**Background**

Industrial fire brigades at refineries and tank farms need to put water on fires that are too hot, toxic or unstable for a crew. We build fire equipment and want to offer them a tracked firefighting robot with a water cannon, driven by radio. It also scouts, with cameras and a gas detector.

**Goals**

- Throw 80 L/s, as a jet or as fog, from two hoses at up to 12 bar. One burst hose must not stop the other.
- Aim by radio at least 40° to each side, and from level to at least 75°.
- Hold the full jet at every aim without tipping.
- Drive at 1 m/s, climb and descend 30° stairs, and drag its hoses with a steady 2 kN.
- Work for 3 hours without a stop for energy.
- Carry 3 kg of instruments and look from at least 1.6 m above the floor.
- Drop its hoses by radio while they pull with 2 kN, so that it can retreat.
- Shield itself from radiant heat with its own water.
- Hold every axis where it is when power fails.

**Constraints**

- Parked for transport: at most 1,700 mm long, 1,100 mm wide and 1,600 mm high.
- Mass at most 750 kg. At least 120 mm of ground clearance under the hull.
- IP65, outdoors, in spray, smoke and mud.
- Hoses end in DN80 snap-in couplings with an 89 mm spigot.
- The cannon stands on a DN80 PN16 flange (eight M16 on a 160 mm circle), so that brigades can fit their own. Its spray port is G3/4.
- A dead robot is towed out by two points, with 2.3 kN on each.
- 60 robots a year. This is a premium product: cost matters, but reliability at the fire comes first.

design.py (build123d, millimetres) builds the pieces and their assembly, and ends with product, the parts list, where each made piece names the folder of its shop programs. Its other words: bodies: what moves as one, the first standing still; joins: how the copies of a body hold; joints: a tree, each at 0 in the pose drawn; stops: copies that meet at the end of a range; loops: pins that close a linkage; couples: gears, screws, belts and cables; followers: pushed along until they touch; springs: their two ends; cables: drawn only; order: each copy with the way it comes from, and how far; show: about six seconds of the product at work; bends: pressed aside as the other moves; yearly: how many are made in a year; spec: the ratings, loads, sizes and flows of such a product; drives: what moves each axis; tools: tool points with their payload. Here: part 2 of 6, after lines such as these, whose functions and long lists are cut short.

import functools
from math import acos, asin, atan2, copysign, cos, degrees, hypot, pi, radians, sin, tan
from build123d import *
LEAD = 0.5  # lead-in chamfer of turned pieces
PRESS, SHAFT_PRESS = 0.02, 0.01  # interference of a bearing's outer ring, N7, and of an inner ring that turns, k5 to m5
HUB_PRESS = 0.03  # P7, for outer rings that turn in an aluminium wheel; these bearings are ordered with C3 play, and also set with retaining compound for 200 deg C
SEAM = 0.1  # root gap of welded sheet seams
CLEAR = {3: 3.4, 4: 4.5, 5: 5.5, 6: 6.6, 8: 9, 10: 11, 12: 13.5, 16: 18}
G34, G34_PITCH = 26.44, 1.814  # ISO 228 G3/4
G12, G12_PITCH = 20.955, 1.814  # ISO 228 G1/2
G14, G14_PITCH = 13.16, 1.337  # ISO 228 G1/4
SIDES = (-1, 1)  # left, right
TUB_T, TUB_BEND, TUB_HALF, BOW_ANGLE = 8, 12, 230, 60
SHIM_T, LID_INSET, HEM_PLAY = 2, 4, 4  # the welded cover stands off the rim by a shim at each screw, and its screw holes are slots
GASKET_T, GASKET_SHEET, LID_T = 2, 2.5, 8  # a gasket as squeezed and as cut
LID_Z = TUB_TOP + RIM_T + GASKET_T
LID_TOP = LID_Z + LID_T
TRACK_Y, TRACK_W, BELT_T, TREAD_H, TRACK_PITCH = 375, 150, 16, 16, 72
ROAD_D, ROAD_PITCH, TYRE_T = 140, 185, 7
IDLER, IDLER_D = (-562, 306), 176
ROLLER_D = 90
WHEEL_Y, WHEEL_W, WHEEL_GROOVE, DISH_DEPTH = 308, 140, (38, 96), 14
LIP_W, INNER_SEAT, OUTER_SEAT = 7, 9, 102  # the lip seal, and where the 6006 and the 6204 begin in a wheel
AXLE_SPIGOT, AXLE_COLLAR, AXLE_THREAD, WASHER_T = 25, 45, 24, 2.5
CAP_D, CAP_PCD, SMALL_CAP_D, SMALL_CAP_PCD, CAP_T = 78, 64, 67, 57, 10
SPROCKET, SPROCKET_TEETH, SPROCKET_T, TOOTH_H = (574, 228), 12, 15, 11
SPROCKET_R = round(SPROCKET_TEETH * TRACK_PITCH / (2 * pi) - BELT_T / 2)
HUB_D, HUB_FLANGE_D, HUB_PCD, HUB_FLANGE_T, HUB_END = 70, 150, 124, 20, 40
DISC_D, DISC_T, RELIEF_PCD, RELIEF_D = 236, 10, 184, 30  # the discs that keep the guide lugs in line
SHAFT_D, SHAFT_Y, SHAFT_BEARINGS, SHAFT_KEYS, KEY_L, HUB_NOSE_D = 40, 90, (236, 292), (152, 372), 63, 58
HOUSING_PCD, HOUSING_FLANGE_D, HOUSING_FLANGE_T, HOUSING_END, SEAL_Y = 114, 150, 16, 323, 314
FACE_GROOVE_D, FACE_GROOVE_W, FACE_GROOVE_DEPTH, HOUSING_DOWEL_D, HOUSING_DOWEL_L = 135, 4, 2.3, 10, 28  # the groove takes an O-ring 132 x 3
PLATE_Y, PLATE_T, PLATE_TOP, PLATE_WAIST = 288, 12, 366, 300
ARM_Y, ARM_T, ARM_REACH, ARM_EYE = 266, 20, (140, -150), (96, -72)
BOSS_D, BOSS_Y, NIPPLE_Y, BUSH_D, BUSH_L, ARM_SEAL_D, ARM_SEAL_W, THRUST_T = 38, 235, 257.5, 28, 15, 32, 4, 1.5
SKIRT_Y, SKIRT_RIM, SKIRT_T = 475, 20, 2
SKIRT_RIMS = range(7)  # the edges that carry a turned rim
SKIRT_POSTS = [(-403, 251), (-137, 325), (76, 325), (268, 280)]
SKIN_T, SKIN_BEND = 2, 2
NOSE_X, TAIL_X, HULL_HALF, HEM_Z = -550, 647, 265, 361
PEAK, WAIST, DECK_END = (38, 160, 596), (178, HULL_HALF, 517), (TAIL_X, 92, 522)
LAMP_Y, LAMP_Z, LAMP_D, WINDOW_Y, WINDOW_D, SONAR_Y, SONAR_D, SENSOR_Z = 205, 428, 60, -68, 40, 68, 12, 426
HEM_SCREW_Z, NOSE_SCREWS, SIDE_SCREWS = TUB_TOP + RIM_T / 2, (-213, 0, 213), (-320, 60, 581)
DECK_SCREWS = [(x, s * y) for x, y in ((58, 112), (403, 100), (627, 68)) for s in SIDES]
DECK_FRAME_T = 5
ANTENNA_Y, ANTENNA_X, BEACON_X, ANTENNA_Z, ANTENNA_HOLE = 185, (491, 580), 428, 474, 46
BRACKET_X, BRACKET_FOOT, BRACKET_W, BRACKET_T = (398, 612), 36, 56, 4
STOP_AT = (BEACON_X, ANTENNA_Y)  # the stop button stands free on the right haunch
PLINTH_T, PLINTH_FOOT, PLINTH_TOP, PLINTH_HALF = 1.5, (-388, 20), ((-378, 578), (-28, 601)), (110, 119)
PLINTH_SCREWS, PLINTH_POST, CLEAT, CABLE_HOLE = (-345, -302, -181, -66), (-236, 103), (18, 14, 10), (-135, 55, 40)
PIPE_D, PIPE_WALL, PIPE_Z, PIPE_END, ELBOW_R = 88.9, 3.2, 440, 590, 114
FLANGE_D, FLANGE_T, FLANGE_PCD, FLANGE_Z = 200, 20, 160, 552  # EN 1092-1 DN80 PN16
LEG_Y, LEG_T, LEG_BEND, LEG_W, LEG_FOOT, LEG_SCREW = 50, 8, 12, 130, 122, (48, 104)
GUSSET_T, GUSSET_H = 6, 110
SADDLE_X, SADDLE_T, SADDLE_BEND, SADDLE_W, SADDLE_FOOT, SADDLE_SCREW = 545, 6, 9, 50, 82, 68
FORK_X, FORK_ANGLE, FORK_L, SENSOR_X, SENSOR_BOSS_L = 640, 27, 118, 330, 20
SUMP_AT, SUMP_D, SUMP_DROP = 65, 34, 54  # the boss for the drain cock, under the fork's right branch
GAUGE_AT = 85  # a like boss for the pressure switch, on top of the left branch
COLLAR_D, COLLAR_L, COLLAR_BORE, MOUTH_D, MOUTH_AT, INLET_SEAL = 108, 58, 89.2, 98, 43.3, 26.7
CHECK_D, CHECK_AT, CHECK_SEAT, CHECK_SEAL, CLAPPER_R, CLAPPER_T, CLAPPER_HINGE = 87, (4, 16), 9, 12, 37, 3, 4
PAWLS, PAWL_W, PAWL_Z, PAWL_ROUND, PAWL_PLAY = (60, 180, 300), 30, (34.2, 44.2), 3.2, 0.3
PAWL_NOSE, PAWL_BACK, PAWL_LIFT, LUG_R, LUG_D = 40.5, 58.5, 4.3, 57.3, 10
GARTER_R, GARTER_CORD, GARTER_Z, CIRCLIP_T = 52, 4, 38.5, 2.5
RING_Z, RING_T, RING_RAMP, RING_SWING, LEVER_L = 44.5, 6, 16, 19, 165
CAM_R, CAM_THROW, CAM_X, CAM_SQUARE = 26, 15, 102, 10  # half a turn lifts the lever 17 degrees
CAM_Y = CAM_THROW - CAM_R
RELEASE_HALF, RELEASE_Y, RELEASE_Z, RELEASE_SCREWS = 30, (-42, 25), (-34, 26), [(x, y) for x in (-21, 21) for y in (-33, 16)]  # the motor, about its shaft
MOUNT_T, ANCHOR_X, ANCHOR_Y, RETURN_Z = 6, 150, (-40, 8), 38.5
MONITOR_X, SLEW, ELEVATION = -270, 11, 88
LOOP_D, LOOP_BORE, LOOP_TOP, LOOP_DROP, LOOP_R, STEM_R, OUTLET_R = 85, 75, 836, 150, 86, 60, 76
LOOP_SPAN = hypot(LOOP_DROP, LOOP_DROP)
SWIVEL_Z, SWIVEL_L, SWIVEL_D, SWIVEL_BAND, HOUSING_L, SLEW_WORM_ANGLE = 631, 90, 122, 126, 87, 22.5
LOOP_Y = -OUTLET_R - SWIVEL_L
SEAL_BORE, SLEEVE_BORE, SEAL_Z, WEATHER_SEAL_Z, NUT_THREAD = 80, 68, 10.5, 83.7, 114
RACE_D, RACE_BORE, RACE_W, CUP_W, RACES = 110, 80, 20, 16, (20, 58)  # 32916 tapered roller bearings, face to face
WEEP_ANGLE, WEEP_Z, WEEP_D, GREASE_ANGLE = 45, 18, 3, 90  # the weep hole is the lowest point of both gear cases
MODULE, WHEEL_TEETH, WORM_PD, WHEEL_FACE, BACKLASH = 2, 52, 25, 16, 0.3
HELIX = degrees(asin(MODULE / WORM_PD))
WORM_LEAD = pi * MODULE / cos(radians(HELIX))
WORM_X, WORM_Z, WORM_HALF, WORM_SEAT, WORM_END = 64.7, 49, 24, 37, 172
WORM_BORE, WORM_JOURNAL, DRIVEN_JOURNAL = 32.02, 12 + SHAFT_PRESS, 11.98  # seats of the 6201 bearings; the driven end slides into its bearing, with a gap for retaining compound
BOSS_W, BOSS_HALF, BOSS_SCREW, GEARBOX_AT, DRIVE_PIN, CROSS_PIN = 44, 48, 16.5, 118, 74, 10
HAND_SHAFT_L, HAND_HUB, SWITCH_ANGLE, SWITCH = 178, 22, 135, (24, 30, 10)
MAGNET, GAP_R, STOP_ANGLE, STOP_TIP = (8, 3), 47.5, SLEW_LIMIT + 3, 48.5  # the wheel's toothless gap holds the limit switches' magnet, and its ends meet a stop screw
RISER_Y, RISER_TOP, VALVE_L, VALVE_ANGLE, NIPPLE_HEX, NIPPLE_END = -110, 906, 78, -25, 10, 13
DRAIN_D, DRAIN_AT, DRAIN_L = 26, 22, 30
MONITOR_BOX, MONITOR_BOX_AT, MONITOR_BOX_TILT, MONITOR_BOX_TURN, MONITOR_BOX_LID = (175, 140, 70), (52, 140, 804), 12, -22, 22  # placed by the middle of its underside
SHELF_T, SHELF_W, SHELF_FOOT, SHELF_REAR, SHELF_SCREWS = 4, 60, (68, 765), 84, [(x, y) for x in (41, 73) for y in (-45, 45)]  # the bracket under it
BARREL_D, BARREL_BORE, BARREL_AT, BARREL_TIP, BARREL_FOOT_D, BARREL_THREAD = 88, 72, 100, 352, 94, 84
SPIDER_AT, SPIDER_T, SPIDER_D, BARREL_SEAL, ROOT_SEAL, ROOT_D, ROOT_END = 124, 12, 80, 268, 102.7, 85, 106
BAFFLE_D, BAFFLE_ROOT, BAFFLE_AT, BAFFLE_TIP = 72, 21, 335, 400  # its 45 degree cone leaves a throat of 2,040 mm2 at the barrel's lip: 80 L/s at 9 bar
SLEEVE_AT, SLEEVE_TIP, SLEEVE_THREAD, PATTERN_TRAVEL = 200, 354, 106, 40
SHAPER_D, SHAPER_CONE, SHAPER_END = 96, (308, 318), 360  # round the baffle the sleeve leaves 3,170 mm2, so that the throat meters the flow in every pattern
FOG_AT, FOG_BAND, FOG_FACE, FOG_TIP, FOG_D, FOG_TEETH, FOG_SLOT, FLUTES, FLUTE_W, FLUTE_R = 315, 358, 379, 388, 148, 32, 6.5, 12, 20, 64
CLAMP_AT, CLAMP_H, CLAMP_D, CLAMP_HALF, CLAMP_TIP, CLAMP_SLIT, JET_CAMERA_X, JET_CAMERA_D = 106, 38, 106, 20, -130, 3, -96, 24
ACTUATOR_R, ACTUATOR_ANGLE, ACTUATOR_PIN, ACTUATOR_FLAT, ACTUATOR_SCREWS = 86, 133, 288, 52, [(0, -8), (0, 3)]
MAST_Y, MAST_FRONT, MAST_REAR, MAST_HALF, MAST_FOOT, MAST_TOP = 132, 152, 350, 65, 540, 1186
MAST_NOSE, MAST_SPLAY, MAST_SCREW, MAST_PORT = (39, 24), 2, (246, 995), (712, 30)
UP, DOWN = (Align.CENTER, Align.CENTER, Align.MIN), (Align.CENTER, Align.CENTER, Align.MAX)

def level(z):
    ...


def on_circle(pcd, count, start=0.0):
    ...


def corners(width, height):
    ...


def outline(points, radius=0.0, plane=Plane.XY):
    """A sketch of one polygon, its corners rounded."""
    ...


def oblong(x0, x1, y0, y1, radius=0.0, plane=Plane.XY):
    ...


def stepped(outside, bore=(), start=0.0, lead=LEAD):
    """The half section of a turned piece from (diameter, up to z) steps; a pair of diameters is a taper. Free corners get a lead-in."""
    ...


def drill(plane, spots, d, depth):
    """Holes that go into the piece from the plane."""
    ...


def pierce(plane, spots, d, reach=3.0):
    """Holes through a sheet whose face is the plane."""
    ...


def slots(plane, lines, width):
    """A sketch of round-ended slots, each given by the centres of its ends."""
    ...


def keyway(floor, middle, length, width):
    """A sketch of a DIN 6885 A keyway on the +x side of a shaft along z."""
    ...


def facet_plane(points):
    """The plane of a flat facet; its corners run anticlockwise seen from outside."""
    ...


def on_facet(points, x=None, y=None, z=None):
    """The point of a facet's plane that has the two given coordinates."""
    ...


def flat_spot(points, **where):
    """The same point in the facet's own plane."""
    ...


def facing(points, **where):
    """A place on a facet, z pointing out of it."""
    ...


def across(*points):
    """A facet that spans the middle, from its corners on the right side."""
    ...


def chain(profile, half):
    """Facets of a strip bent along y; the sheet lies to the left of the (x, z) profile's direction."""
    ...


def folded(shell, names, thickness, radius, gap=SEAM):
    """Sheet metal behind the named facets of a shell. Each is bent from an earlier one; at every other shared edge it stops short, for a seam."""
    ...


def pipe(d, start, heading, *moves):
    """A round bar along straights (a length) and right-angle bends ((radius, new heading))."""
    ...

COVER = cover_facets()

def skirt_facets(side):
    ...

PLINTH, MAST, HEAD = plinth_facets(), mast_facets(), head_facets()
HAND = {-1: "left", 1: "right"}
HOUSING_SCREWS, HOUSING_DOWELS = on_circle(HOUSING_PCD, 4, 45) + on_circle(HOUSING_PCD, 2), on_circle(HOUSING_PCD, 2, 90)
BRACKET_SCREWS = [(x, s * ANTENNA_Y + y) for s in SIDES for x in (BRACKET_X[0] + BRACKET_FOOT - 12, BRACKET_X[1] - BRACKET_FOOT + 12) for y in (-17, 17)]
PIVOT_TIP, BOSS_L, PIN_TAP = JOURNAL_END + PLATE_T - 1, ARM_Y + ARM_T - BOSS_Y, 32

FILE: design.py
def make_arm_boss():
    """A bush and a lip seal at each end, and grease between them; the weld on the arm's outer face is dressed flush. x points down."""
    with BuildPart() as boss:
        revolve(stepped([(BOSS_D, BOSS_L)], [(ARM_SEAL_D, ARM_SEAL_W), (BUSH_D, BOSS_L - ARM_SEAL_W), (ARM_SEAL_D, BOSS_L)]), Axis.Z)
        drill(Plane.YZ.offset(BOSS_D / 2), [(0, NIPPLE_Y - BOSS_Y)], 6, BOSS_D / 2)
    return boss.part


AXLE_NUT = OUTER_SEAT + 14
AXLE_END = AXLE_NUT + 12


def axle(collar, plate):
    """z = 0 is the wheel's inner face. The spigot and the wide collar, on which the seal runs, take the wheel's moment; the thread lies behind the plate."""
    back = -collar - plate
    with BuildPart() as stub:
        revolve(stepped([(AXLE_THREAD, back - 1), (19.6, back + 3), (AXLE_SPIGOT - 0.02, -collar), (AXLE_COLLAR, LIP_W + 0.5), (36, INNER_SEAT), (30, INNER_SEAT + 15), (28, OUTER_SEAT),
                         (20, AXLE_NUT - 2), (13, AXLE_NUT + 1), (16, AXLE_END)], start=back - 14), Axis.Z)
    return stub.part


def make_long_axle():
    return axle(WHEEL_Y - ARM_Y - ARM_T, ARM_T)


def make_short_axle():
    return axle(WHEEL_Y - PLATE_Y - PLATE_T, PLATE_T)


DISH_FLOOR = WHEEL_W - DISH_DEPTH


def twin_wheel(rim, groove, dish, pcd, press=HUB_PRESS):
    """Two treads that straddle the track's guide lugs, with a dished face and seats for a lip seal, a 6006 and a 6204."""
    with BuildPart() as wheel:
        revolve(stepped([(rim, WHEEL_GROOVE[0]), (groove, WHEEL_GROOVE[1]), (rim, WHEEL_W)], [(55 - press, INNER_SEAT + 14), (41, OUTER_SEAT), (47 - press, DISH_FLOOR), (dish, WHEEL_W)]), Axis.Z)
        drill(level(DISH_FLOOR), on_circle(pcd, 4, 0), 4, 14)
    return wheel.part


def make_road_wheel():
    return twin_wheel(ROAD_D - 2 * TYRE_T, 66, (100, 120), CAP_PCD)


def make_idler():
    return twin_wheel(IDLER_D, 128, (124, 152), CAP_PCD, PRESS)


def make_roller():
    return twin_wheel(ROLLER_D - 2 * TYRE_T, 52, (69, 71), SMALL_CAP_PCD)


TYRE_W = WHEEL_GROOVE[0]
TYRES_AT = (0, WHEEL_W - TYRE_W)


def tyre(d):
    with BuildPart() as ring:
        Cylinder(d / 2, TYRE_W, align=UP)
        fillet(ring.edges().filter_by(GeomType.CIRCLE), 2)
        drill(level(TYRE_W), [(0, 0)], d - 2 * TYRE_T, TYRE_W)
    return ring.part


def make_road_tyre():
    return tyre(ROAD_D)


def make_roller_tyre():
    return tyre(ROLLER_D)


def cap(d, pcd):
    spigot = AXLE_NUT - DISH_FLOOR
    with BuildPart() as lid:
        revolve(stepped([(46.9, 0), (d, CAP_T - 1.5), ((d, d - 3), CAP_T)], [(40, CAP_T - 4), (0, CAP_T)], spigot), Axis.Z)
        drill(level(CAP_T), on_circle(pcd, 4, 0), CLEAR[4], CAP_T)
    return lid.part


def make_wheel_cap():
    return cap(CAP_D, CAP_PCD)


def make_roller_cap():
    return cap(SMALL_CAP_D, SMALL_CAP_PCD)


POST_L = SKIRT_Y - SKIRT_T - PLATE_Y - PLATE_T


def make_skirt_post():
    with BuildPart() as post:
        revolve(stepped([(24, POST_L)], [(10, 20), (0, POST_L - 16), (6, POST_L)]), Axis.Z)
        drill(Plane.YZ.offset(12), [(0, POST_L - 35)], 6.5, 24)  # for a tommy bar
    return post.part


def skirt(side):
    facets = skirt_facets(side)
    with BuildPart() as guard:
        add(folded(facets, ["face", *SKIRT_RIMS], SKIRT_T, SKIN_BEND, gap=2.4))
        pierce(facet_plane(facets["face"]), [flat_spot(facets["face"], x=x, z=z) for x, z in SKIRT_POSTS], CLEAR[6])
    return guard.part


def make_left_skirt():
    return skirt(-1)


def make_right_skirt():
    return skirt(1)


# ================================================================ track drive
# Housing, tub wall and reducer are clamped steel to steel. Six M10 at 25 kN hold 1,280 N m by friction, against the brake's 630, and the two dowels alone would bear that with 70 MPa.
HOUSING_Y = TUB_HALF
HUB_Y = SHAFT_BEARINGS[1] + 18
SHAFT_END = TRACK_Y + HUB_END - 1
STACK = SPROCKET_T / 2 + HUB_FLANGE_T  # from the middle of the track to each disc


def bearing_housing_blank():
    """z is the distance from the robot's middle; two 6208 bearings and a 58 x 72 lip seal."""
    with BuildPart() as housing:
        revolve(stepped([(HOUSING_FLANGE_D, HOUSING_Y + HOUSING_FLANGE_T), (94, HOUSING_END)], [(80 - PRESS, HUB_Y), (68, SEAL_Y), (72, HOUSING_END)], HOUSING_Y), Axis.Z)
    return housing.part


DOWEL_DEPTH = (HOUSING_DOWEL_L - TUB_T) / 2 + 1


def make_bearing_housing():
    seat = Plane((0, 0, HOUSING_Y), x_dir=(1, 0, 0), z_dir=(0, 0, -1))
    with BuildPart() as housing:
        add(bearing_housing_blank())
        revolve(stepped([(FACE_GROOVE_D + FACE_GROOVE_W, HOUSING_Y + FACE_GROOVE_DEPTH)], [(FACE_GROOVE_D - FACE_GROOVE_W, HOUSING_Y + FACE_GROOVE_DEPTH)], HOUSING_Y, lead=0), Axis.Z, mode=Mode.SUBTRACT)
        drill(seat, HOUSING_SCREWS, CLEAR[10], HOUSING_FLANGE_T)
        drill(seat, HOUSING_DOWELS, HOUSING_DOWEL_D + 0.05, DOWEL_DEPTH)
    return housing.part


def ring_plate(d, bore, thickness, spots=(), hole=0.0):
    with BuildPart() as ring:
        Cylinder(d / 2, thickness, align=UP)
        drill(level(thickness), [(0, 0)], bore, thickness)
        drill(level(thickness), spots, hole, thickness)
    return ring.part


def make_drive_shaft():
    (inner, outer), seat = SHAFT_BEARINGS, SHAFT_D + SHAFT_PRESS
    with BuildPart() as shaft:
        revolve(stepped([(SHAFT_D - 0.04, inner - 2), (seat, inner + 18), (48, outer), (seat, HUB_Y), (SHAFT_D - 0.04, SHAFT_END)], [(0, SHAFT_END - 30), (12, SHAFT_END)], SHAFT_Y), Axis.Z)
        for middle in SHAFT_KEYS:
            extrude(keyway(SHAFT_D / 2 - 5, middle, KEY_L, 12), 6, mode=Mode.SUBTRACT)
    return shaft.part


HUB_KEYWAY = (12, SHAFT_D / 2 + 3.3)


def make_sprocket_hub():
    """z = 0 is the middle of the track; the nose carries the lip seal."""
    nose = HUB_Y - TRACK_Y
    with BuildPart() as hub:
        revolve(stepped([((52, HUB_NOSE_D), nose + 3), (HUB_NOSE_D, HOUSING_END + 3 - TRACK_Y), (HUB_D - 0.1, -STACK), (HUB_FLANGE_D, -SPROCKET_T / 2), (HUB_D - 0.1, HUB_END)], [(SHAFT_D, HUB_END)], nose), Axis.Z)
        extrude(oblong(0, HUB_KEYWAY[1], -HUB_KEYWAY[0] / 2, HUB_KEYWAY[0] / 2, plane=level(nose)), HUB_END - nose, mode=Mode.SUBTRACT)
        drill(level(-SPROCKET_T / 2), on_circle(HUB_PCD, 6, 30), CLEAR[10], HUB_FLANGE_T)
    return hub.part


def make_sprocket():
    with BuildPart() as wheel:
        with BuildSketch():
            Circle(SPROCKET_R)
            with PolarLocations(SPROCKET_R, SPROCKET_TEETH):
                add(outline([(-8, -17), (TOOTH_H, -7), (TOOTH_H, 7), (-8, 17)], 3))
            with PolarLocations(RELIEF_PCD / 2, 6):
                Circle(RELIEF_D / 2, mode=Mode.SUBTRACT)
        extrude(amount=SPROCKET_T)
        drill(level(SPROCKET_T), [(0, 0)], HUB_D + 0.2, SPROCKET_T)
        drill(level(SPROCKET_T), on_circle(HUB_PCD, 6, 30), CLEAR[10], SPROCKET_T)
    return wheel.part


def make_sprocket_spacer():
    return ring_plate(HUB_FLANGE_D + 10, HUB_D + 0.4, HUB_FLANGE_T, on_circle(HUB_PCD, 6, 30), CLEAR[10] + 3)


def make_sprocket_disc():
    with BuildPart() as disc:
        add(ring_plate(DISC_D, HUB_D + 0.2, DISC_T, on_circle(HUB_PCD, 6, 30), CLEAR[10]))
        drill(level(DISC_T), on_circle(RELIEF_PCD, 6), RELIEF_D, DISC_T)
    return disc.part


def make_end_washer():
    return ring_plate(56, CLEAR[12], 6)


# ================================================================ cover
def hem_slots(facet, spots):
    extrude(slots(facet_plane(facet), [((u - HEM_PLAY / 2, v), (u + HEM_PLAY / 2, v)) for u, v in spots], CLEAR[5]), -SKIN_T, mode=Mode.SUBTRACT)


def side_panel(side):
    wall = COVER[f"{HAND[side]} side"]
    with BuildPart() as panel:
        add(folded(COVER, [f"{HAND[side]} side", f"{HAND[side]} shoulder"], SKIN_T, SKIN_BEND))
        hem_slots(wall, [flat_spot(wall, x=x, z=HEM_SCREW_Z) for x in SIDE_SCREWS])
        gills = [(flat_spot(wall, x=x, z=z), flat_spot(wall, x=x + 7, z=z - 3)) for x in (584, 600, 616) for z in (404, 414, 424, 434)]
        extrude(slots(facet_plane(wall), gills, 3.5), -SKIN_T, mode=Mode.SUBTRACT)
    return panel.part


def make_left_side_panel():
    return side_panel(-1)


def make_right_side_panel():
    return side_panel(1)


def shoulder_strip(side):
    strip, vent = COVER[f"{HAND[side]} strip"], COVER[f"{HAND[side]} vent"]
    upright_slots = [(flat_spot(strip, x=-399 + 29.3 * k, z=521 + 1.7 * k), flat_spot(strip, x=-398 + 29.3 * k, z=530 + 3.2 * k)) for k in range(10)]
    raked_slots = [(flat_spot(vent, x=62 + 14.3 * k, z=573 - 4.8 * k), flat_spot(vent, x=75 + 12.8 * k, z=543 - 1.6 * k)) for k in range(6)]
    with BuildPart() as band:
        add(folded(COVER, [f"{HAND[side]} {name}" for name in ("strip", "vent", "bevel")], SKIN_T, SKIN_BEND))
        extrude(slots(facet_plane(strip), upright_slots, 7), -SKIN_T, mode=Mode.SUBTRACT)
        extrude(slots(facet_plane(vent), [*raked_slots, (raked_slots[-1][1], flat_spot(vent, x=162, z=531))], 5), -SKIN_T, mode=Mode.SUBTRACT)
    return band.part


def make_left_shoulder_strip():
    return shoulder_strip(-1)


def make_right_shoulder_strip():
    return shoulder_strip(1)


def mast_notch(facet, room=4.0):
    """A sketch on a deck facet of the opening that the mast's shroud passes through."""
    nose = MAST_NOSE[0] + room / 2
    plan = across((MAST_FRONT - room, nose, 0), (MAST_FRONT - room + MAST_SPLAY * (MAST_HALF + room - nose), MAST_HALF + room, 0), (MAST_REAR + room + 2, MAST_HALF + room, 0))
    return outline([flat_spot(facet, x=x, y=MAST_Y + y) for x, y, _ in plan], 2, facet_plane(facet))


def make_left_haunch():
    facet = COVER["left haunch"]
    with BuildPart() as plate:
        add(folded(COVER, ["left haunch"], SKIN_T, SKIN_BEND))
        pierce(facet_plane(facet), [flat_spot(facet, x=x, y=-ANTENNA_Y) for x in (BEACON_X, *ANTENNA_X)], ANTENNA_HOLE)
    return plate.part


def make_right_haunch():
    facet = COVER["right haunch"]
    with BuildPart() as plate:
        add(folded(COVER, ["right haunch"], SKIN_T, SKIN_BEND))
        pierce(facet_plane(facet), [flat_spot(facet, x=ANTENNA_X[1], y=ANTENNA_Y)], ANTENNA_HOLE)
        pierce(facet_plane(facet), [flat_spot(facet, x=STOP_AT[0], y=STOP_AT[1])], 22.5)  # IEC 60947 22 mm panel hole
        extrude(mast_notch(facet), -SKIN_T, mode=Mode.SUBTRACT)
    return plate.part


def make_hood():
    top, tongue = COVER["hood"], COVER["tongue"]
    with BuildPart() as hood:
        add(folded(COVER, ["hood", "brow", "tongue"], SKIN_T, SKIN_BEND))
        pierce(facet_plane(top), [flat_spot(top, x=MONITOR_X, y=0)], FLANGE_D + 6)
        pierce(facet_plane(top), [flat_spot(top, x=CABLE_HOLE[0], y=CABLE_HOLE[1])], CABLE_HOLE[2] + 10)
        for y, d in ((WINDOW_Y, WINDOW_D), (SONAR_Y, SONAR_D)):
            pierce(facet_plane(tongue), [flat_spot(tongue, y=y, z=SENSOR_Z)], d + 0.5)
        grille = [(flat_spot(tongue, y=y, z=SENSOR_Z - 9), flat_spot(tongue, y=y, z=SENSOR_Z + 9)) for y in range(-27, 28, 9)]
        extrude(slots(facet_plane(tongue), grille, 3.5), -SKIN_T, mode=Mode.SUBTRACT)
    return hood.part


def make_nose_panel():
    facet = COVER["nose"]
    with BuildPart() as panel:
        add(folded(COVER, ["nose"], SKIN_T, SKIN_BEND))
        pierce(facet_plane(facet), [flat_spot(facet, y=s * LAMP_Y, z=LAMP_Z) for s in SIDES], LAMP_D + 0.5)
        hem_slots(facet, [flat_spot(facet, y=y, z=HEM_SCREW_Z) for y in NOSE_SCREWS])
    return panel.part


def make_tail_panel():
    facet = COVER["tail"]
    with BuildPart() as panel:
        add(folded(COVER, ["tail"], SKIN_T, SKIN_BEND))
        extrude(slots(facet_plane(facet), [(flat_spot(facet, y=0, z=HEM_Z - 20), flat_spot(facet, y=0, z=PIPE_Z))], 124), -SKIN_T, mode=Mode.SUBTRACT)
        extrude(oblong(-TUB_HALF - SHIM_T, TUB_HALF + SHIM_T, HEM_Z - 20, LID_Z, 3, Plane.YZ.offset(TAIL_X)), -SKIN_T, mode=Mode.SUBTRACT)  # the tub's tail passes under it
    return panel.part


def make_deck_panel():
    facet = COVER["deck"]
    with BuildPart() as panel:
        add(folded(COVER, ["deck"], SKIN_T, SKIN_BEND, gap=1.6))
        extrude(mast_notch(facet), -SKIN_T, mode=Mode.SUBTRACT)
        pierce(facet_plane(facet), [flat_spot(facet, x=x, y=y) for x, y in DECK_SCREWS], CLEAR[5])
    return panel.part


def make_deck_frame():
    facet = COVER["deck"]
    under = facet_plane(facet).offset(-SKIN_T)
    rim = across(*((x, PEAK[1] + (DECK_END[1] - PEAK[1]) * (x - PEAK[0]) / (TAIL_X - PEAK[0]) - 0.1, 0) for x in (PEAK[0] + 6, TAIL_X - 2.2)))
    hatch = across((PEAK[0] + 36, 92, 0), (TAIL_X - 36, 58, 0))
    with BuildPart() as frame:
        extrude(outline([flat_spot(facet, x=x, y=y) for x, y, _ in rim], plane=under), -DECK_FRAME_T)
        extrude(outline([flat_spot(facet, x=x, y=y) for x, y, _ in hatch], 10, under), -DECK_FRAME_T, mode=Mode.SUBTRACT)
        extrude(mast_notch(facet), -SKIN_T - DECK_FRAME_T, mode=Mode.SUBTRACT)
        drill(under, [flat_spot(facet, x=x, y=y) for x, y in DECK_SCREWS], 5, DECK_FRAME_T)
    return frame.part


def plinth_screw(side, x):
    """The place of a screw in the plinth's side: z points out of it and x along the hood."""
    wall, hood = facet_plane(PLINTH[f"{HAND[side]} side"]), facet_plane(COVER["hood"])
    at = on_facet(PLINTH[f"{HAND[side]} side"], x=x, z=on_facet(COVER["hood"], x=x, y=0)[2] + CLEAT[2] / 2 + 0.1)
    return Plane(at, x_dir=hood.z_dir.cross(wall.z_dir), z_dir=wall.z_dir).location


PLINTH_TOP_SCREWS = [facing(PLINTH["top"], x=PLINTH_POST[0], y=s * PLINTH_POST[1]) for s in SIDES]


def make_plinth():
    top = PLINTH["top"]
    with BuildPart() as plinth:
        add(folded(PLINTH, ["top", "front", "ramp", "left side", "right side"], PLINTH_T, PLINTH_T, gap=0.4))
        pierce(facet_plane(top), [flat_spot(top, x=MONITOR_X + 0.5, y=0)], FLANGE_D + 2.6)
        pierce(facet_plane(top), [flat_spot(top, x=CABLE_HOLE[0], y=CABLE_HOLE[1])], CABLE_HOLE[2])
        for place in [plinth_screw(side, x) for side in SIDES for x in PLINTH_SCREWS] + PLINTH_TOP_SCREWS:
            pierce(Plane(place), [(0, 0)], CLEAR[4])
    return plinth.part


def make_plinth_cleat():
    with BuildPart() as cleat:
        Box(CLEAT[0], CLEAT[2], CLEAT[1] - 4, align=DOWN)
        drill(Plane.XY, [(0, 0)], 4, CLEAT[1] - 4)
    return cleat.part


def make_plinth_post():
    """Stands on the hood under a screw in the plinth's top, which is z = 0."""
    top = Plane(PLINTH_TOP_SCREWS[0])
    feet = [top.to_local_coords(Vector(on_facet(COVER["hood"], x=PLINTH_POST[0] + end * 7, y=0))) for end in SIDES]
    with BuildPart() as post:
        extrude(outline([*((foot.X, foot.Z + SEAM) for foot in feet), *((foot.X, -PLINTH_T) for foot in feet[::-1])], plane=Plane.XZ), CLEAT[2] / 2, both=True)
        drill(level(-PLINTH_T), [(0, 0)], 4, 12)
    return post.part


def make_antenna_bracket():
    (front, rear), low = BRACKET_X, LID_TOP
    facets = chain([(front + BRACKET_FOOT, low), (front, low), (front, ANTENNA_Z), (rear, ANTENNA_Z), (rear, low), (rear - BRACKET_FOOT, low)][::-1], BRACKET_W / 2)
    with BuildPart() as bracket:
        add(folded(facets, [2, 1, 3, 0, 4], BRACKET_T, BRACKET_T))
        drill(level(ANTENNA_Z), [(x, 0) for x in (BEACON_X, *ANTENNA_X)], 16, BRACKET_T)  # M16 x 1.5
        feet = [(x, y - ANTENNA_Y) for x, y in BRACKET_SCREWS if y > 0]
        drill(level(low + BRACKET_T), feet, CLEAR[4], BRACKET_T)
        drill(level(ANTENNA_Z), feet, 9, BRACKET_T)  # for the driver
    return bracket.part


# ================================================================ water pipe
PIPE_START = MONITOR_X + ELBOW_R
FLANGE_BOLTS = on_circle(FLANGE_PCD, 8, 22.5)
SENSOR_SEAT = PIPE_D / 2 - 5.5  # where the pressure sensor's boss begins, in the pipe's left wall
BASE_Z = FLANGE_Z + FLANGE_T + GASKET_T


def tube(d, wall, length):
    return ring_plate(d, d - 2 * wall, length)


def make_main_pipe():
    with BuildPart() as main:
        add(tube(PIPE_D, PIPE_WALL, PIPE_END - PIPE_START))
        drill(Plane.XZ.offset(PIPE_D / 2), [(0, SENSOR_X - PIPE_START)], DRAIN_D - 1, PIPE_D / 4)
    return main.part


def make_sensor_boss():
    return port_boss(SENSOR_BOSS_L)


def make_pipe_flange():
    return ring_plate(FLANGE_D, PIPE_D + 0.4, FLANGE_T, FLANGE_BOLTS, 16)


def make_flange_gasket():
    return ring_plate(FLANGE_D, PIPE_D + 0.4, GASKET_SHEET, FLANGE_BOLTS, CLEAR[16])


def make_pedestal_leg():
    """Drawn with x across the robot."""
    facets = chain([(LEG_Y, FLANGE_Z), (LEG_Y, LID_TOP), (LEG_FOOT, LID_TOP)], LEG_W / 2)
    with BuildPart() as leg:
        add(folded(facets, [0, 1], LEG_T, LEG_BEND))
        drill(level(LID_TOP + LEG_T), [(LEG_SCREW[1], s * LEG_SCREW[0]) for s in SIDES], CLEAR[8], LEG_T)
    return leg.part


def make_leg_gusset():
    """Leads the jet's recoil from the leg to the screw beside it; the origin is the inner corner of the leg."""
    toe, relief = LEG_FOOT - LEG_Y - LEG_T, LEG_BEND + 1
    with BuildPart() as gusset:
        extrude(outline([(relief, 0), (toe, 0), (toe, 10), (10, GUSSET_H), (0, GUSSET_H), (0, relief)]), GUSSET_T / 2, both=True)
    return gusset.part


def make_pipe_saddle():
    """One of the two angles that are welded to the pipe's flanks and take the hoses' sideways pull; drawn with x across the robot."""
    facets = chain([(PIPE_D / 2, PIPE_Z + 12), (PIPE_D / 2, LID_TOP), (SADDLE_FOOT, LID_TOP)], SADDLE_W / 2)
    with BuildPart() as saddle:
        add(folded(facets, [0, 1], SADDLE_T, SADDLE_BEND))
        drill(level(LID_TOP + SADDLE_T), [(SADDLE_SCREW, 0)], CLEAR[8], SADDLE_T)
    return saddle.part


BRANCHES = [(cos(radians(FORK_ANGLE)), s * sin(radians(FORK_ANGLE)), 0) for s in SIDES]


def fork_body(d, beyond=0.0):
    """The origin is where the branches part."""
    with BuildPart() as body:
        Sphere(d / 2 + 0.6, rotation=(0, 90, 0))
        add(pipe(d, (0, 0, 0), (-1, 0, 0), FORK_X - PIPE_END + beyond))
        for way in BRANCHES:
            add(pipe(d, Vector(way) * 2, way, FORK_L + beyond - 2))
    return body.part


# The check valves shut the water in when the hoses come off. The cock at this, the lowest point empties fork, main pipe and slew swivel; the plug in the loop empties the monitor.
SUMP = Plane(Vector(BRANCHES[1]) * SUMP_AT - Vector(0, 0, SUMP_DROP), x_dir=(1, 0, 0), z_dir=(0, 0, -1))
# A check valve opens as soon as its hose has more pressure than the fork, so one pressure switch here watches both hoses.
GAUGE = Plane(Vector(BRANCHES[0]) * GAUGE_AT + Vector(0, 0, SUMP_DROP), x_dir=(1, 0, 0), z_dir=(0, 0, 1))


def fork_casting():
    with BuildPart() as casting:
        add(fork_body(PIPE_D))
        for port in (SUMP, GAUGE):
            add(port.location * lathe([((SUMP_D + 2, SUMP_D), 0)], start=-20))
    return casting.part


def make_inlet_fork():
    with BuildPart() as fork:
        add(fork_casting())
        add(fork_body(PIPE_D - 11, 1), mode=Mode.SUBTRACT)
        drill(SUMP, [(0, 0)], G12, SUMP_DROP / 2)
        drill(GAUGE, [(0, 0)], G14, SUMP_DROP / 2)
    return fork.part


CIRCLIP_AT = RING_Z + RING_T + 0.2


def pawl_section(play=0.0):
    """A sketch of a pawl, or with play of its window, seen from outside along x."""
    return oblong(-PAWL_W / 2 - play, PAWL_W / 2 + play, PAWL_Z[0] - play, PAWL_Z[1] + play, PAWL_ROUND + play, Plane.YZ)


CHECK_GROOVE, SEAL_GROOVE = (COLLAR_BORE + 3.5, CHECK_AT[1], CHECK_AT[1] + CIRCLIP_T + 0.1), (95.4, INLET_SEAL - 2.7, INLET_SEAL + 2.7)  # (d, from, to)
COLLAR_LEAD = 1
CHECK_LEAD, CHECK_LEAD_ANGLE = 2.2, 20  # lead-in to ISO 3601-2: the valve's O-ring passes windows and grooves free, and is squeezed only on this cone
CHECK_MOUTH = CHECK_D + 2 * CHECK_LEAD * tan(radians(CHECK_LEAD_ANGLE))
COLLAR_BORES = [(CHECK_D, CHECK_GROOVE[1] - CHECK_LEAD), ((CHECK_D, CHECK_MOUTH), CHECK_GROOVE[1]), CHECK_GROOVE[::2],
                (COLLAR_BORE, SEAL_GROOVE[1]), SEAL_GROOVE[::2], (COLLAR_BORE, COLLAR_L - COLLAR_LEAD), ((COLLAR_BORE, COLLAR_BORE + 2 * COLLAR_LEAD), COLLAR_L)]


def collar_blank(bores):
    groove = GARTER_CORD / 2 + 0.2
    with BuildPart() as blank:
        revolve(stepped([((PIPE_D + 3, COLLAR_D), 8), (COLLAR_D, GARTER_Z - groove), (2 * GARTER_R - 0.8, GARTER_Z + groove), (COLLAR_D, MOUTH_AT), (MOUTH_D, CIRCLIP_AT),
                         (MOUTH_D - 3.5, CIRCLIP_AT + CIRCLIP_T + 0.1), (MOUTH_D, COLLAR_L)], [(PIPE_D - 11, CHECK_AT[0]), *bores]), Axis.Z)
    return blank.part


def make_inlet_collar():
    """Socket for the 89 mm spigot of a DN80 snap-in hose coupling, with the seat of a wafer check valve behind it. Its bores and their grooves are cut after welding."""
    with BuildPart() as collar:
        add(collar_blank(COLLAR_BORES))
        for angle in PAWLS:
            extrude(Rot(0, 0, angle) * pawl_section(PAWL_PLAY), COLLAR_D, mode=Mode.SUBTRACT)
    return collar.part

def make_hose_pawl():
    """On the collar's +x side. The spigot pushes it aside by the bevel, and its flat back face holds the spigot's shoulder."""
    low, high = PAWL_Z
    with BuildPart() as pawl:
        extrude(pawl_section(), PAWL_BACK)
        extrude(outline([(0, low), (PAWL_NOSE, low), (PAWL_NOSE, low + 2), (PAWL_NOSE + PAWL_LIFT, low + 8), (PAWL_NOSE + PAWL_LIFT, high), (0, high)], plane=Plane.XZ), PAWL_W, both=True, mode=Mode.SUBTRACT)
        with BuildSketch(level(high)):
            with Locations((LUG_R, 0)):
                Circle(LUG_D / 2)
            add(oblong(PAWL_BACK, PAWL_BACK + LUG_D, -LUG_D, LUG_D), mode=Mode.SUBTRACT)
        extrude(amount=RING_Z + RING_T - high)
        revolve(oblong(GARTER_R, COLLAR_D, GARTER_Z - GARTER_CORD / 2 - 0.2, GARTER_Z + GARTER_CORD / 2 + 0.2, 1, Plane.XZ), Axis.Z, mode=Mode.SUBTRACT)
    return pawl.part


def make_release_ring():
    """The pawls' lugs lie in its three notches, and ride up their ramps as the lever rises."""
    def lug(r, angle):
        return on_circle(2 * r, 1, angle)[0]

    lifted = LUG_R + PAWL_LIFT
    with BuildPart() as ring:
        with BuildSketch():
            Circle(lifted - LUG_D / 2)
            add(outline([(MOUTH_D / 4, 0), (LEVER_L, 0), (LEVER_L, 2 * ANCHOR_Y[1]), (MOUTH_D / 4, 24)], 4))
            with Locations(lug(LUG_R, PAWLS[1] - RING_SWING - 9)):
                Circle(5)  # meets a lug at the end of the swing
            add(slots(Plane.XY, [(lug(LUG_R, angle - 1), lug(*end)) for angle in PAWLS for end in ((LUG_R, angle + 1), (lifted, angle - RING_RAMP))], LUG_D), mode=Mode.SUBTRACT)
        extrude(amount=RING_T)
        drill(level(RING_T), [(0, 0)], MOUTH_D + 0.4, RING_T)
        drill(level(RING_T), [(ANCHOR_X, ANCHOR_Y[1])], 5, RING_T)
    return ring.part


def make_release_cam():
    square = CAM_SQUARE / 2 + 0.1
    with BuildPart() as cam:
        with BuildSketch():
            with Locations((0, -CAM_THROW)):
                Circle(CAM_R)
            add(oblong(-square, square, -square, square, 1), mode=Mode.SUBTRACT)
        extrude(amount=RING_T)
    return cam.part


def make_release_plate():
    """Welded to the collar's flank, it carries the release motor and the return spring; y points up."""
    low, high, end = CAM_Y + RELEASE_Y[0], CAM_Y + RELEASE_Y[1], ANCHOR_X + 10
    with BuildPart() as plate:
        extrude(outline([(20, -42), (CAM_X - RELEASE_HALF, low), (end, low), (end, ANCHOR_Y[0] + 10), (CAM_X + RELEASE_HALF, high), (20, 36)], 6), MOUNT_T)
        drill(level(MOUNT_T), [(0, 0)], COLLAR_D + 2 * SEAM, MOUNT_T)
        drill(level(MOUNT_T), [(ANCHOR_X, ANCHOR_Y[0])], 5, MOUNT_T)
        drill(level(MOUNT_T), [(CAM_X, CAM_Y)], 16, MOUNT_T)
        drill(level(MOUNT_T), [(CAM_X + x, CAM_Y + y) for x, y in RELEASE_SCREWS], CLEAR[6], MOUNT_T)
    return plate.part


# ================================================================ monitor
def make_base_flange():
    return ring_plate(FLANGE_D, LOOP_D + 0.4, FLANGE_T, FLANGE_BOLTS, CLEAR[16])


def make_base_pipe():
    return tube(LOOP_D, (LOOP_D - LOOP_BORE) / 2, SWIVEL_Z - BASE_Z - 2)


NUT_AT = RACES[1] + RACE_W
CAST_BORE, CAST_FLOOR, CAST_PAD = 98, RACES[0] - 3, 5  # the pad in the corner of the cast bore feeds the floor, and is bored away
CAST_CORNER = ((CAST_BORE - 2 * CAST_PAD, CAST_BORE), CAST_FLOOR + CAST_PAD)
BOSS_SCREWS = corners(2 * BOSS_SCREW, 2 * BOSS_SCREW)


def worm_place(way):
    """The worm's place in the swivel housing, its driven end toward +y or -y."""
    return Plane((WORM_X, 0, WORM_Z), x_dir=(1, 0, 0), z_dir=(0, way, 0)).location


def round_housing(angle, z=WORM_Z, d=SWIVEL_BAND):
    """A place on the housing's outside, z pointing out of it."""
    return Rot(0, 0, angle) * Plane((d / 2, 0, z), x_dir=(0, 0, 1), z_dir=(1, 0, 0)).location


SWITCH_PLACES = [round_housing(s * SWITCH_ANGLE) for s in SIDES]
WEEP_PLACE, GREASE_PLACE, STOP_PLACE = round_housing(WEEP_ANGLE, WEEP_Z, SWIVEL_D), round_housing(GREASE_ANGLE), round_housing(180)


def swivel_casting(stock=0.0):
    """The housing as cast, with stock on the faces that are machined."""
    low, high = WORM_Z - BOSS_W / 2, WORM_Z + BOSS_W / 2
    with BuildPart() as casting:
        revolve(stepped([(LOOP_D, 1.5), ((LOOP_D, 104), 4.5), (104, 8), ((104, SWIVEL_D), 12), (SWIVEL_D, low), (SWIVEL_BAND, high), (SWIVEL_D, HOUSING_L + stock)],
                        [(LOOP_BORE - 2 * stock, CAST_FLOOR), CAST_CORNER, (CAST_BORE, HOUSING_L + stock)], -stock, lead=0), Axis.Z)
        with BuildSketch(level(low)):
            add(oblong(WORM_X - 34, WORM_X + BOSS_W / 2, -BOSS_HALF, BOSS_HALF))
            add(oblong(WORM_X - BOSS_W / 2, WORM_X + BOSS_W / 2, -BOSS_HALF - stock, BOSS_HALF + stock))
            Circle(CAST_BORE / 2, mode=Mode.SUBTRACT)
        extrude(amount=BOSS_W)
    return casting.part


SEAL_LAND = (6, 14.5)
SWIVEL_BORE = [(LOOP_BORE, SEAL_LAND[0]), (SEAL_BORE, SEAL_LAND[1]), ((SEAL_BORE, SEAL_BORE + 1.6), 16), (102, RACES[0]), (RACE_D + 0.02, NUT_AT - 4.5), ((RACE_D + 0.02, RACE_D + 2), NUT_AT - 3),
               (NUT_THREAD, HOUSING_L)]


def make_swivel_housing():
    """The bearings' cups slide in, and the nut sets their preload."""
    with BuildPart() as housing:
        add(swivel_casting())
        revolve(stepped(SWIVEL_BORE, lead=0), Axis.Z, mode=Mode.SUBTRACT)
        drill(Plane(worm_place(1)).offset(BOSS_HALF), [(0, 0)], WORM_BORE, 2 * BOSS_HALF)
        for way in SIDES:
            add(Solid.make_cone(WORM_BORE / 2, WORM_BORE / 2 + LEAD, LEAD, Plane(worm_place(way)).offset(BOSS_HALF - LEAD)), mode=Mode.SUBTRACT)
            drill(Plane(worm_place(way)).offset(BOSS_HALF), BOSS_SCREWS, 4, 11)
        for place, d in (*((place, 4) for place in SWITCH_PLACES), (WEEP_PLACE, WEEP_D), (GREASE_PLACE, 6), (STOP_PLACE, 10)):
            drill(Plane(place), [(0, 0)], d, 12)
    return housing.part


RING_GROOVE = (RACES[0] - CIRCLIP_T - 0.1, RACES[0])
WHEEL_HUB = RACES[1] - RACES[0] - RACE_W


def make_swivel_sleeve():
    nose = SEAL_BORE - 0.3
    with BuildPart() as sleeve:
        revolve(stepped([(nose, SEAL_Z - 2), (SEAL_BORE - 4.8, SEAL_Z + 2), (nose, RING_GROOVE[0]), (RACE_BORE - 3.5, RING_GROOVE[1]), (RACE_BORE, NUT_AT), (LOOP_D, SWIVEL_L)],
                        [(SLEEVE_BORE, NUT_AT), ((SLEEVE_BORE, LOOP_BORE), SWIVEL_L)], SEAL_LAND[0] + 0.5), Axis.Z)
        extrude(keyway(RACE_BORE / 2 - 3.5, WORM_Z, WHEEL_HUB, 6), 4, mode=Mode.SUBTRACT)
    return sleeve.part


def make_swivel_nut():
    """Its O-ring keeps the weather out of the gear case."""
    bore = LOOP_D + 0.4
    with BuildPart() as nut:
        revolve(stepped([(109, NUT_AT + 1), (NUT_THREAD, HOUSING_L + 1)], [(101, NUT_AT + 1), (bore, WEATHER_SEAL_Z - 1.7), (LOOP_D + 4, WEATHER_SEAL_Z + 1.7), (bore, HOUSING_L + 1)], NUT_AT, lead=0.3), Axis.Z)
        drill(level(HOUSING_L + 1), on_circle(101, 4, 45), 5, 6)  # for a pin spanner
    return nut.part


WHEEL_PD, WHEEL_TIP = MODULE * WHEEL_TEETH / cos(radians(HELIX)), 54.75
WHEEL_BORE, WHEEL_KEYWAY = RACE_BORE + 0.1, (6, RACE_BORE / 2 + 2.8)
GAP_ANGLE = STOP_ANGLE + degrees(asin(5 / (STOP_TIP + 1)))


def make_worm_wheel():
    """Throated: the rim is hollowed to the worm, and each tooth space wraps round it. x points at the worm in the middle of the range."""
    pressure, pitch = atan2(tan(radians(20)), cos(radians(HELIX))), 360 / WHEEL_TEETH
    base, root, past = WHEEL_PD / 2 * cos(pressure), WHEEL_PD / 2 - 1.25 * MODULE, WHEEL_TIP + 0.5
    oversize = 2  # the hob is a little thicker than the worm, which keeps the contact off the teeth's ends
    hob = WORM_PD / 2 + oversize
    lead = 2 * pi * hob * tan(radians(HELIX))

    def flank(r, side):
        """In the hob's axial plane."""
        roll = acos(base / r)
        half = pi / 2 / WHEEL_TEETH + BACKLASH / WHEEL_PD - tan(pressure) + pressure + tan(roll) - roll
        return WORM_X + oversize - r * cos(half), side * r * sin(half)

    with BuildSketch(Plane.XZ) as section:
        with BuildLine():
            for side in SIDES:
                ThreePointArc(*(flank(r, side) for r in (root, WHEEL_PD / 2, past)))
            for r in (root, past):
                Line(flank(r, -1), flank(r, 1))
        make_face()
    third = Solid.sweep(section.sketch.face(), Wire([Edge.make_helix(lead, lead / 3, hob)]), is_frenet=True)
    space = Pos(oversize, 0, -WORM_Z) * worm_place(1) * Rot(0, 0, 120) * Pos(0, 0, -lead / 6) * third
    first = (pitch / 2 - SLEW) % pitch
    with BuildPart() as wheel:
        with BuildSketch(Plane.XZ):
            add(oblong(WHEEL_BORE / 2, WHEEL_TIP, -WHEEL_FACE / 2, WHEEL_FACE / 2))
            add(oblong(WHEEL_BORE / 2, 46, -WHEEL_HUB / 2, WHEEL_HUB / 2))
            with Locations((WORM_X, 0)):
                Circle(WORM_PD / 2 - MODULE, mode=Mode.SUBTRACT)
        revolve(axis=Axis.Z)
        with BuildSketch():
            add(outline([(0, 0), *(on_circle(4 * WHEEL_TIP, 1, 180 + k * GAP_ANGLE)[0] for k in (-1, 0, 1))]))
            Circle(GAP_R, mode=Mode.SUBTRACT)
        extrude(amount=WHEEL_FACE, both=True, mode=Mode.SUBTRACT)
        add([Rot(0, 0, angle) * space for angle in (first + k * pitch for k in range(WHEEL_TEETH)) if abs(angle - 180) > GAP_ANGLE + pitch], mode=Mode.SUBTRACT)
        extrude(oblong(0, WHEEL_KEYWAY[1], -WHEEL_KEYWAY[0] / 2, WHEEL_KEYWAY[0] / 2), WHEEL_HUB / 2, both=True, mode=Mode.SUBTRACT)
        drill(Plane(round_housing(180, 0, 2 * GAP_R)), [(0, 0)], MAGNET[0] + 0.1, MAGNET[1] + 0.2)
    return wheel.part


WORM_OD, WORM_ROOT = WORM_PD + 2 * MODULE, WORM_PD - 2.5 * MODULE
WORM_FLOOR = round(WORM_LEAD / 2 - 2.5 * MODULE * tan(radians(20)), 2)  # width of the groove at its root
WORM_CHAMFER = 5  # both ends of the thread are chamfered to below its root, so that it runs out blunt


def worm_blank():
    foot, crest = WORM_OD - 2 * WORM_CHAMFER, WORM_HALF - WORM_CHAMFER
    with BuildPart() as blank:
        revolve(stepped([(WORM_JOURNAL, -WORM_SEAT), (17, -WORM_HALF), ((foot, WORM_OD), -crest), (WORM_OD, crest), ((WORM_OD, foot), WORM_HALF), (17, WORM_SEAT),
                         (DRIVEN_JOURNAL, WORM_SEAT + 11), (11.96, WORM_END)], start=-WORM_SEAT - 10), Axis.Z)
    return blank.part


def make_worm():
    root, past = WORM_ROOT / 2, WORM_OD / 2 + 0.4
    mouth = WORM_FLOOR / 2 + (past - root) * tan(radians(20))
    section = outline([(root, -WORM_FLOOR / 2), (past, -mouth), (past, mouth), (root, WORM_FLOOR / 2)], plane=Plane.XZ).face()
    turn = Solid.sweep(section, Wire([Edge.make_helix(WORM_LEAD, WORM_LEAD, root)]), is_frenet=True)
    with BuildPart() as worm:
        add(worm_blank())
        for k in range(-5, 6):
            add(Pos(0, 0, (k - 0.5) * WORM_LEAD) * turn, mode=Mode.SUBTRACT)
        drill(Plane.YZ.offset(6), [(0, DRIVE_PIN), (0, WORM_END - CROSS_PIN)], 4, 12)
    return worm.part


def make_worm_cap():
    with BuildPart() as lid:
        extrude(oblong(-BOSS_W / 2, BOSS_W / 2, -BOSS_W / 2, BOSS_W / 2, 4), 5)
        Cylinder(15.9, BOSS_HALF - WORM_SEAT - 10, align=DOWN)
        drill(level(5), BOSS_SCREWS, CLEAR[4], 5)
        drill(Plane((0, 0, WORM_SEAT + 10 - BOSS_HALF), z_dir=(0, 0, -1)), [(0, 0)], 26, 2)
    return lid.part


def make_hand_shaft():
    """z = 0 is the end of the worm."""
    shoulder = HAND_SHAFT_L - HAND_HUB
    with BuildPart() as shaft:
        revolve(stepped([(18, shoulder), (11.96, HAND_SHAFT_L)], [(12, 2), (0, HAND_SHAFT_L)], -2 * CROSS_PIN), Axis.Z)
        drill(Plane.YZ.offset(9), [(0, -CROSS_PIN), (0, HAND_SHAFT_L - CROSS_PIN)], 4, 18)
    return shaft.part


STEM_RISE = LOOP_TOP - STEM_R - SWIVEL_Z - SWIVEL_L


def stem_body(d, beyond=0.0):
    """z = 0 is the top of the loop's middle line."""
    return pipe(d, (0, 0, -STEM_R - STEM_RISE - beyond), (0, 0, 1), STEM_RISE + beyond, (STEM_R, (0, -1, 0)), -LOOP_Y - STEM_R + beyond)


def stem_casting():
    with BuildPart() as stem:
        add(stem_body(LOOP_D))
        with Locations((0, RISER_Y, 0)):
            Cylinder(20, RISER_TOP - LOOP_TOP, align=UP)
    return stem.part


def make_monitor_stem():
    with BuildPart() as stem:
        add(stem_casting())
        add(stem_body(LOOP_BORE, 1), mode=Mode.SUBTRACT)
        drill(level(RISER_TOP - LOOP_TOP), [(0, RISER_Y)], G34, RISER_TOP - LOOP_TOP)
    return stem.part


SHELF_TURN, SHELF = Rot(0, 0, MONITOR_BOX_TURN), Pos(*MONITOR_BOX_AT) * Rot(0, MONITOR_BOX_TILT, 0)


def make_box_bracket():
    """A cranked strip: its foot is welded round the stem, and its shelf reaches out under the monitor's box."""
    (x, z), half, side = SHELF_FOOT, SHELF_W / 2, MONITOR_BOX[1] / 2 - 10
    bend, middle = (x - MONITOR_BOX_AT[0]) / cos(radians(MONITOR_BOX_TILT)), -MONITOR_BOX_AT[1]
    plan = [(bend, middle - half), (bend + 25, middle - half), (SHELF_REAR, -side), (SHELF_REAR, side), (bend + 14, side), (bend + 14, middle + half), (bend, middle + half)]
    shelf = [tuple((SHELF * Pos(*spot)).position) for spot in plan]
    with BuildPart() as bracket:
        add(folded({**chain([(x, shelf[0][2]), (x, z), (LOOP_D / 2 - 8, z)], half), 2: shelf}, [0, 1, 2], SHELF_T, SHELF_T))
        pierce(level(z), [(0, 0)], LOOP_D + 0.2, SHELF_T)
        pierce(Plane(SHELF), SHELF_SCREWS, CLEAR[5], SHELF_T)
    return bracket.part


def loop_body(d, beyond=0.0):
    """A flat U from the stem at the origin to the elevation swivel on +x."""
    return pipe(d, (0, beyond, 0), (0, -1, 0), beyond, (LOOP_R, (1, 0, 0)), LOOP_SPAN - 2 * LOOP_R, (LOOP_R, (0, 1, 0)), beyond)


# The drain hangs plumb from the loop's lower bend.
DRAIN_WAY = Vector(1, 0, 1).normalized()
DRAIN = Plane(Vector(LOOP_SPAN - LOOP_R + LOOP_R * cos(radians(DRAIN_AT)), -LOOP_R * sin(radians(DRAIN_AT)), 0) + DRAIN_WAY * (LOOP_BORE / 2 - 3), z_dir=DRAIN_WAY)


def make_monitor_loop():
    with BuildPart() as loop:
        add(loop_body(LOOP_D))
        add(loop_body(LOOP_BORE, 1), mode=Mode.SUBTRACT)
        drill(DRAIN.offset(DRAIN_L), [(0, 0)], DRAIN_D - 1, DRAIN_L + 12)
    return loop.part


def port_boss(length):
    with BuildPart() as boss:
        revolve(stepped([(DRAIN_D - 1.3, length)], [(G14, length)]), Axis.Z)
    return boss.part


def make_drain_boss():
    return port_boss(DRAIN_L)


def outlet_body(d, beyond=0.0):
    """The origin is where the nozzle's axis, z, crosses the elevation axis, y."""
    return pipe(d, (0, -OUTLET_R - beyond, 0), (0, 1, 0), beyond, (OUTLET_R, (0, 0, 1)), beyond)


def make_outlet_elbow():
    with BuildPart() as elbow:
        add(outlet_body(LOOP_D))
        add(outlet_body(LOOP_BORE, 1), mode=Mode.SUBTRACT)
    return elbow.part


# ================================================================ nozzles
def make_outlet_ring():
    """Its O-ring seals in the barrel's counterbore, and its nose clamps the spider against the barrel's shoulder."""
    land = ROOT_D - 0.1
    with BuildPart() as ring:
        revolve(stepped([((LOOP_D, BARREL_D), OUTLET_R + 3), (BARREL_D, BARREL_AT - 1), (land, ROOT_SEAL - 1.7), (ROOT_D - 4, ROOT_SEAL + 1.7), (land, ROOT_END - 0.5), (BARREL_THREAD - 2.5, ROOT_END + 2.5),
                         (BARREL_THREAD, SPIDER_AT - 3), (SPIDER_D, SPIDER_AT)], [(BARREL_BORE, SPIDER_AT)], OUTLET_R), Axis.Z)
    return ring.part


def make_barrel():
    tube_d = BARREL_D - 0.15
    with BuildPart() as barrel:
        revolve(stepped([(BARREL_FOOT_D, CLAMP_AT + CLAMP_H), (BARREL_FOOT_D + 4, CLAMP_AT + CLAMP_H + 5), (tube_d, BARREL_SEAL - 2), (83.2, BARREL_SEAL + 2), (tube_d, BARREL_TIP)],
                        [((ROOT_D + 1.4, ROOT_D), BARREL_AT + 1), (ROOT_D, ROOT_END), (BARREL_THREAD, SPIDER_AT), (SPIDER_D + 0.3, SPIDER_AT + SPIDER_T), (BARREL_BORE, BARREL_TIP - 8), ((BARREL_BORE, BARREL_BORE + 8), BARREL_TIP)], BARREL_AT), Axis.Z)
    return barrel.part


def make_spider():
    with BuildPart() as spider:
        with BuildSketch():
            Circle(SPIDER_D / 2)
            Circle(BARREL_BORE / 2 - 1.5, mode=Mode.SUBTRACT)
            Circle(12)
            with PolarLocations(BARREL_BORE / 4 + 1, 3):
                Rectangle(BARREL_BORE / 2 - 4, 8)
        extrude(amount=SPIDER_T)
        drill(level(SPIDER_T), [(0, 0)], 12.2, SPIDER_T)
    return spider.part


def make_baffle_stem():
    with BuildPart() as stem:
        revolve(stepped([(12, SPIDER_AT + SPIDER_T), (20, BAFFLE_AT), (9.4, BAFFLE_AT + 3.5), (12, BAFFLE_AT + 22)], start=SPIDER_AT - 17), Axis.Z)
    return stem.part


def make_baffle():
    with BuildPart() as baffle:
        revolve(stepped([((BAFFLE_ROOT, BAFFLE_D), BAFFLE_AT + (BAFFLE_D - BAFFLE_ROOT) / 2), (BAFFLE_D, BAFFLE_TIP)], [(12, BAFFLE_AT + 30), (0, BAFFLE_TIP)], BAFFLE_AT, lead=1), Axis.Z)
    return baffle.part


ACTUATOR_SEAT = Plane((ACTUATOR_FLAT, 0, ACTUATOR_PIN), x_dir=(0, 1, 0), z_dir=(1, 0, 0))


def make_pattern_sleeve():
    with BuildPart() as sleeve:
        revolve(stepped([(97, 268), ((97, 108), 276), (108, 303), (118, FOG_AT), (SLEEVE_THREAD - 3, FOG_AT + 4), (SLEEVE_THREAD, FOG_AT + 28), (102, SLEEVE_TIP)],
                        [(BARREL_D, SHAPER_CONE[0]), ((BARREL_D, SHAPER_D), SHAPER_CONE[1]), (SHAPER_D, SLEEVE_TIP)], SLEEVE_AT, lead=1), Axis.Z)
        extrude(oblong(-20, 20, -22, 12, plane=ACTUATOR_SEAT), 4, mode=Mode.SUBTRACT)
        drill(ACTUATOR_SEAT, ACTUATOR_SCREWS, 6, 10)
    return sleeve.part


FLUTED_D, TEETH_D = 140, (122, 141)


def fog_ring_blank():
    with BuildPart() as blank:
        revolve(stepped([((124, FLUTED_D), FOG_AT + 8), (FLUTED_D, FOG_BAND), (FOG_D, FOG_FACE), (TEETH_D[1], FOG_TIP)],
                        [(SLEEVE_THREAD, FOG_AT + 33), (102.4, SLEEVE_TIP + 0.2), (SHAPER_D + 1, SHAPER_END), ((SHAPER_D + 1, TEETH_D[0]), FOG_FACE - 1), (TEETH_D[0], FOG_TIP)], FOG_AT), Axis.Z)
    return blank.part
